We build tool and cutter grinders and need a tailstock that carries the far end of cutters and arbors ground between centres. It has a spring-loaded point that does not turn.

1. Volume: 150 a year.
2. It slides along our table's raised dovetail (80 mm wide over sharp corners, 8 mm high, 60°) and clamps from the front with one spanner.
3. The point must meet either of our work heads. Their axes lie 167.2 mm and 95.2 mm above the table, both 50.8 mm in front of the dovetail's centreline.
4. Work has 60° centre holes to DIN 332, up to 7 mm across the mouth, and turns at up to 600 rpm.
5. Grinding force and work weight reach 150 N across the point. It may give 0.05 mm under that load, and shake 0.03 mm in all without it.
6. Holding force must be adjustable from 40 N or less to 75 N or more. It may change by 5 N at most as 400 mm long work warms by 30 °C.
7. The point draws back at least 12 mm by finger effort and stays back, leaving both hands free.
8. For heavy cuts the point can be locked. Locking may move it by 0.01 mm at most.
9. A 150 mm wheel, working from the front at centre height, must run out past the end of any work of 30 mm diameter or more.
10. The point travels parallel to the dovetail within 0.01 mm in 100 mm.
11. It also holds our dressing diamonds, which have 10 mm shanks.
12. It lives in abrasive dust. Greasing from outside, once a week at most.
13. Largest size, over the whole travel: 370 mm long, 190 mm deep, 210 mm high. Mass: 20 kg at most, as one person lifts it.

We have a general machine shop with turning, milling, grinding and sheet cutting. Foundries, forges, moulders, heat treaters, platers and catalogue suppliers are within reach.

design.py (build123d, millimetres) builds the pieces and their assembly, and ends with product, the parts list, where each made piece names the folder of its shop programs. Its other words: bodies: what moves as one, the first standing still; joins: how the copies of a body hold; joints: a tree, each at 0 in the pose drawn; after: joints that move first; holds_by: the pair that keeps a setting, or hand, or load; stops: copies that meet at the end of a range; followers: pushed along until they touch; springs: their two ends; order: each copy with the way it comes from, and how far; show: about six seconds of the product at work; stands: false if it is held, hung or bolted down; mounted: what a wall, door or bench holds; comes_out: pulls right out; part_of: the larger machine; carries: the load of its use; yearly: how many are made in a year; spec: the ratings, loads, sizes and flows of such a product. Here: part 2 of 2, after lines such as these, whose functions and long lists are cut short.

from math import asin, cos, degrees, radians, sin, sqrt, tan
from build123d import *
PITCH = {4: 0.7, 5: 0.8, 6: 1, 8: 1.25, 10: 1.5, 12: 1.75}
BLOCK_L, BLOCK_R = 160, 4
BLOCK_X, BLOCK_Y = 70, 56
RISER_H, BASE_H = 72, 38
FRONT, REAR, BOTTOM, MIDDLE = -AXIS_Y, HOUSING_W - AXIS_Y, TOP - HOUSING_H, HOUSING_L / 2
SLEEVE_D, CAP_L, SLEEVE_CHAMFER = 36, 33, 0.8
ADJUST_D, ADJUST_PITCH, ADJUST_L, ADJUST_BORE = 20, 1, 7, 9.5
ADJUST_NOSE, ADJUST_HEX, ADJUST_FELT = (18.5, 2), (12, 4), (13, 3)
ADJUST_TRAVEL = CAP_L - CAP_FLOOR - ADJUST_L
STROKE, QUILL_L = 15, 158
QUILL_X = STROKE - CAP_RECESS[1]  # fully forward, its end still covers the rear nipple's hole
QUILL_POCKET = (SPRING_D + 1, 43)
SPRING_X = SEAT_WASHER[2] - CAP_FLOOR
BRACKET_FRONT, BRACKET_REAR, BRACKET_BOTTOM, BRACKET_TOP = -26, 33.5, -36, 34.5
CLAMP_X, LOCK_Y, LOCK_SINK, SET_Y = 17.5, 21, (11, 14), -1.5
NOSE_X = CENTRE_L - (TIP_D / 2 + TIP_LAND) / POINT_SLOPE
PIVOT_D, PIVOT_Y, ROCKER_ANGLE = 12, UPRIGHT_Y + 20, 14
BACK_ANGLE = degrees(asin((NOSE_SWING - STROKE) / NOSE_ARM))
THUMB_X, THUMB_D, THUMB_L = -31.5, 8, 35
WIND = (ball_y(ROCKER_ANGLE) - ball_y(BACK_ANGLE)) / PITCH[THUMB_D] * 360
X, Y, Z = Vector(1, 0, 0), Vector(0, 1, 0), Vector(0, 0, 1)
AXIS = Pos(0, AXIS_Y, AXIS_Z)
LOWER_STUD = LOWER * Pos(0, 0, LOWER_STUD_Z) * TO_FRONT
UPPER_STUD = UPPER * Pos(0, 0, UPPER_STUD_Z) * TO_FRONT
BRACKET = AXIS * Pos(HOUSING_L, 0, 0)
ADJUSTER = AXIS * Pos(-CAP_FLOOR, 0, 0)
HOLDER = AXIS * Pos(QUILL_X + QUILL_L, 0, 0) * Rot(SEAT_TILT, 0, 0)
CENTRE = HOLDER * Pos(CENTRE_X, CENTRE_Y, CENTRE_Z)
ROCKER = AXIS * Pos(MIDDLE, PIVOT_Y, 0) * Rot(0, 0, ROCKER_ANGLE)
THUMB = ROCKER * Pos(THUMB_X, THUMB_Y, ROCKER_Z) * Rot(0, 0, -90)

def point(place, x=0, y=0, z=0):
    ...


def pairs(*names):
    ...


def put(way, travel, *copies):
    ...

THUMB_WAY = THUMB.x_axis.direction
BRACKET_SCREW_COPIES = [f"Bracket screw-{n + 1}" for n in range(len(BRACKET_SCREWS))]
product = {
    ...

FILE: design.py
    "joins": [
        ["Centre holder-1", "Quill-1", "press"], ["Rocker bush-1", "Rocker-1", "press"],
        ["Carbide tip-1", "Centre-1", "solder"],  # silver braze, by torch
        ["Pivot pin-1", "Upright-1", "press"], ["Housing dowel-1", "Upright-1", "press"], ["Wiper-1", "Bracket-1", "press"],
        ["Upright dowel-1", "Base-1", "press"], ["Upright dowel-2", "Base-1", "press"],
        ["Bracket dowel-1", "Housing-1", "press"], ["Bracket dowel-2", "Housing-1", "press"],
        ["Window felt-1", "Upright-1", "glue"], ["Window felt-2", "Upright-1", "glue"], ["Slit felt-1", "Bracket-1", "glue"],
        ["Thrust button-1", "Upright-1", "glue"], ["Rod felt-1", "Adjuster-1", "press"],
        ["Gib felt-1", "Gib-1", "glue"], ["Head felt-1", "Centre holder-1", "glue"],
        # Screwed in with thread locker
        ["Draw rod-1", "Quill-1", "glue"], ["Lower stud-1", "Riser-1", "glue"], ["Upper stud-1", "Base-1", "glue"],
    ],
    "joints": [
        # Frees the riser, which then slides on the grinder's table as the base does on the riser
        {"name": "free riser", "type": "screw", "on": "riser", "moves": "hex nut", "at": point(LOWER_STUD), "axis": [0, -1, 0],
         "pitch": PITCH[10], "range": [0, 11 * 360], "comes_out": True},
        {"name": "unclamp", "type": "screw", "on": "stock", "moves": "dome nut", "at": point(UPPER_STUD), "axis": [0, -1, 0],
         "pitch": PITCH[10], "range": [0, 8 * 360], "comes_out": True},
        {"name": "shift", "type": "slide", "on": "riser", "moves": "stock", "at": [BLOCK_X, BLOCK_Y, RISER_H], "axis": [1, 0, 0],
         "range": [-BLOCK_L, BLOCK_L], "comes_out": True, "after": {"unclamp": 360}, "holds_by": ["Upper claw-1", "Riser-1"]},
        {"name": "quill", "type": "slide", "on": "stock", "moves": "quill", "at": point(AXIS, MIDDLE), "axis": [-1, 0, 0],
         "range": [0, STROKE]},
        # Its working swing; with the thumb screw backed off it idles a little further, until its arm meets the button
        {"name": "rocker", "type": "hinge", "on": "stock", "moves": "rocker", "at": point(ROCKER), "axis": [0, 0, -1],
         "range": [0, ROCKER_ANGLE - BACK_ANGLE]},
        {"name": "wind", "type": "screw", "on": "rocker", "moves": "thumb screw", "at": point(THUMB), "axis": list(THUMB_WAY),
         "pitch": PITCH[THUMB_D], "range": [-16 * 360, WIND], "comes_out": True},
        # Drawn just seated; 5 Nm springs the slit and locks the quill
        {"name": "unlock", "type": "screw", "on": "stock", "moves": "lock screw", "at": point(BRACKET, CLAMP_X, LOCK_Y),
         "axis": [0, 0, 1], "pitch": PITCH[6], "range": [0, 10 * 360], "comes_out": True},
        {"name": "free dresser", "type": "screw", "on": "stock", "moves": "set screw", "at": point(BRACKET, CLAMP_X, SET_Y, BRACKET_TOP),
         "axis": [0, 0, 1], "pitch": PITCH[6], "range": [0, 8 * 360], "comes_out": True},
        {"name": "unjam", "type": "screw", "on": "quill", "moves": "jam nut", "at": point(AXIS, -CAP_L), "axis": [-1, 0, 0],
         "pitch": PITCH[8], "range": [0, 15 * 360], "comes_out": True},
        # Its setting range; for service it follows the jam nut off the rod, and the washer lies loose
        {"name": "set stop", "type": "screw", "on": "quill", "moves": "stop nut", "at": point(AXIS, -CAP_L), "axis": [1, 0, 0],
         "pitch": PITCH[8], "range": [-ADJUST_HEX[1] / PITCH[8] * 360, STROKE / PITCH[8] * 360],
         "after": {"wind": WIND, "unjam": 4 * 360}, "holds_by": pairs("Knurled nut")},
        # Drawn at the highest force; it is turned with the knurled nuts off, while the thumb screw holds the quill
        {"name": "ease spring", "type": "screw", "on": "stock", "moves": "adjuster", "at": point(ADJUSTER), "axis": [-1, 0, 0],
         "pitch": ADJUST_PITCH, "range": [0, ADJUST_TRAVEL / ADJUST_PITCH * 360], "after": {"wind": WIND / 3}},
    ],
    "followers": [
        {"joint": "rocker", "between": ["Thumb screw-1", "Thrust button-1"], "toward": -1},
        {"joint": "quill", "between": ["Quill-1", "Rocker-1"], "toward": -1},  # in use it stops on the work
    ],
    "stops": [
        {"joint": "quill", "at": 0, "between": ["Thrust washer-1", "Spring cap-1"]},
        {"joint": "quill", "at": STROKE, "between": ["Quill-1", "Spring cap-1"]},
        {"joint": "ease spring", "at": 0, "between": ["Adjuster-1", "Spring cap-1"]},
    ],
    "springs": [{"copy": "Spring-1", "from": ["adjuster", point(AXIS, SPRING_X)],
                 "to": ["quill", point(AXIS, QUILL_X + QUILL_POCKET[1])]}],
    "order": [
        # The tip is brazed into the soft nose of the hardened body and cooled slowly; both are then ground as one cone
        {"group": "centre", "steps": [{"put": ["Centre-1"]}, put(X, 20, "Carbide tip-1")]},
        # The holder is pressed in, its flat square to the rocker's pocket, before the quill is lapped;
        # the wiper passes pocket and grooves on a fitting sleeve; a sleeve in the spring's pocket centres the rod while its locker sets
        {"group": "quill", "steps": [{"put": ["Quill-1"]}, put(X, 30, "Centre holder-1"), put(-X, 145, "Wiper-1"),
                                     put(-X, 55, "Draw rod-1"), put(-Z, 20, "Head felt-1")]},
        {"group": "adjuster", "steps": [{"put": ["Adjuster-1"]}, put(X, 10, "Rod felt-1")]},
        {"group": "gib", "steps": [{"put": ["Gib-1"]}, put(X, 10, "Gib felt-1")]},
        {"group": "rocker", "steps": [{"put": ["Rocker-1"]}, put(Z, 20, "Rocker bush-1")]},  # then honed and greased
        {"group": "head", "steps": [
            {"put": ["Housing-1"]},
            put(X, 15, *pairs("Bracket dowel")),
            put(X, 20, "Bracket-1"),
            put(X, 90, *BRACKET_SCREW_COPIES),  # 6 Nm; housing and bracket are honed as a pair and stay together
            put(Y, 25, "Slit felt-1"),
            put(Z, 50, "Lock screw-1", "Set screw-1", "Grease nipple-1", "Grease nipple-2"),
            put(-Y, 30, "Grease nipple-3"),
            put(X, 270, "@quill"),
            put(Y, 55, "@gib"),
            put(-Z, 10, *pairs("Gib washer")),
            put(-Z, 25, *pairs("Gib screw")),
            put(-X, 70, "Spring cap-1"),
            put(-X, 50, *pairs("Cap screw")),
            put(-X, 125, "Spring-1"),  # with the quill locked, until the nuts are on
            put(-X, 70, "Seat washer-1"),
            put(-X, 70, "@adjuster"),
            put(-X, 35, "Thrust washer-1"),
            put(-X, 35, "Knurled nut-1"),
            put(-X, 25, "Knurled nut-2")]},
        {"group": "upright", "steps": [{"put": ["Upright-1"]}, put(-Y, 30, "Housing dowel-1"), put(Y, 15, "Thrust button-1")]},
        {"group": "stand", "steps": [
            {"put": ["Base-1"]},
            put(Z, 20, "Upright dowel-1", "Upright dowel-2"),
            put(Z, 20, "@upright"),
            put(-Z, 60, "Upright screw-1", "Upright screw-2"),
            put(-Y, 45, "Upper stud-1")]},
        {"put": ["Riser-1"]},
        put(-Y, 45, "Lower stud-1"),
        put(-Y, 45, "Lower claw-1"),
        put(-Y, 25, "Claw washer-1"),
        put(-Y, 25, "Hex nut-1"),
        put(-X, 170, "@stand"),
        put(-Y, 45, "Upper claw-1"),
        put(-Y, 25, "Claw washer-2"),
        put(-Y, 25, "Dome nut-1"),
        put(-Y, 30, *pairs("Window felt")),
        put(-THUMB_WAY, 80, "@rocker"),
        put(Z, 40, "Pivot pin-1"),
        put(-Y, 70, "Shim-1"),
        put(-Y, 80, "@head"),  # its sole lies on the base's pad
        put(-Y, 80, "Housing screw-1", "Housing screw-2"),  # 30 Nm, as on the plate on which the bore was honed
        put(-THUMB_WAY, 30, "Thumb screw-1"),
        put(HOLDER.z_axis.direction, 20, "@centre"),
        put(HOLDER.z_axis.direction, 40, "Centre screw-1", "Centre screw-2"),
    ],
    "show": [{"move": {"unclamp": 360}, "seconds": 0.5}, {"move": {"shift": 15}, "seconds": 0.7},
             {"move": {"unclamp": 0}, "seconds": 0.5},
             {"move": {"wind": WIND}, "seconds": 2.3}, {"move": {"wind": 0}, "seconds": 2.3}],
    "stands": False,
    "mounted": ["Riser-1"],  # clamped on the grinder's table
    "carries": [{"on": ["Centre-1"], "newtons": 150}],  # the work's weight and the grinding force
    "spec": {
        "size": [314, 167, 185],
        "grams": 17400,
        "mates": [["Carbide tip-1", "60 degree centre DIN 332"], ["Riser-1", "table dovetail 80 x 8, 60 degrees"],
                  ["Bracket-1", "dresser seat 10 H7"]],
        "work": [{"drive": "wind", "by": "finger", "out": "quill", "travel": STROKE}],
        "loads": [{"on": "Centre-1", "newtons": 150, "way": [0, 1, 0], "at": point(CENTRE, NOSE_X)},
                  {"joint": "quill", "newtons": 169}],
    },
}
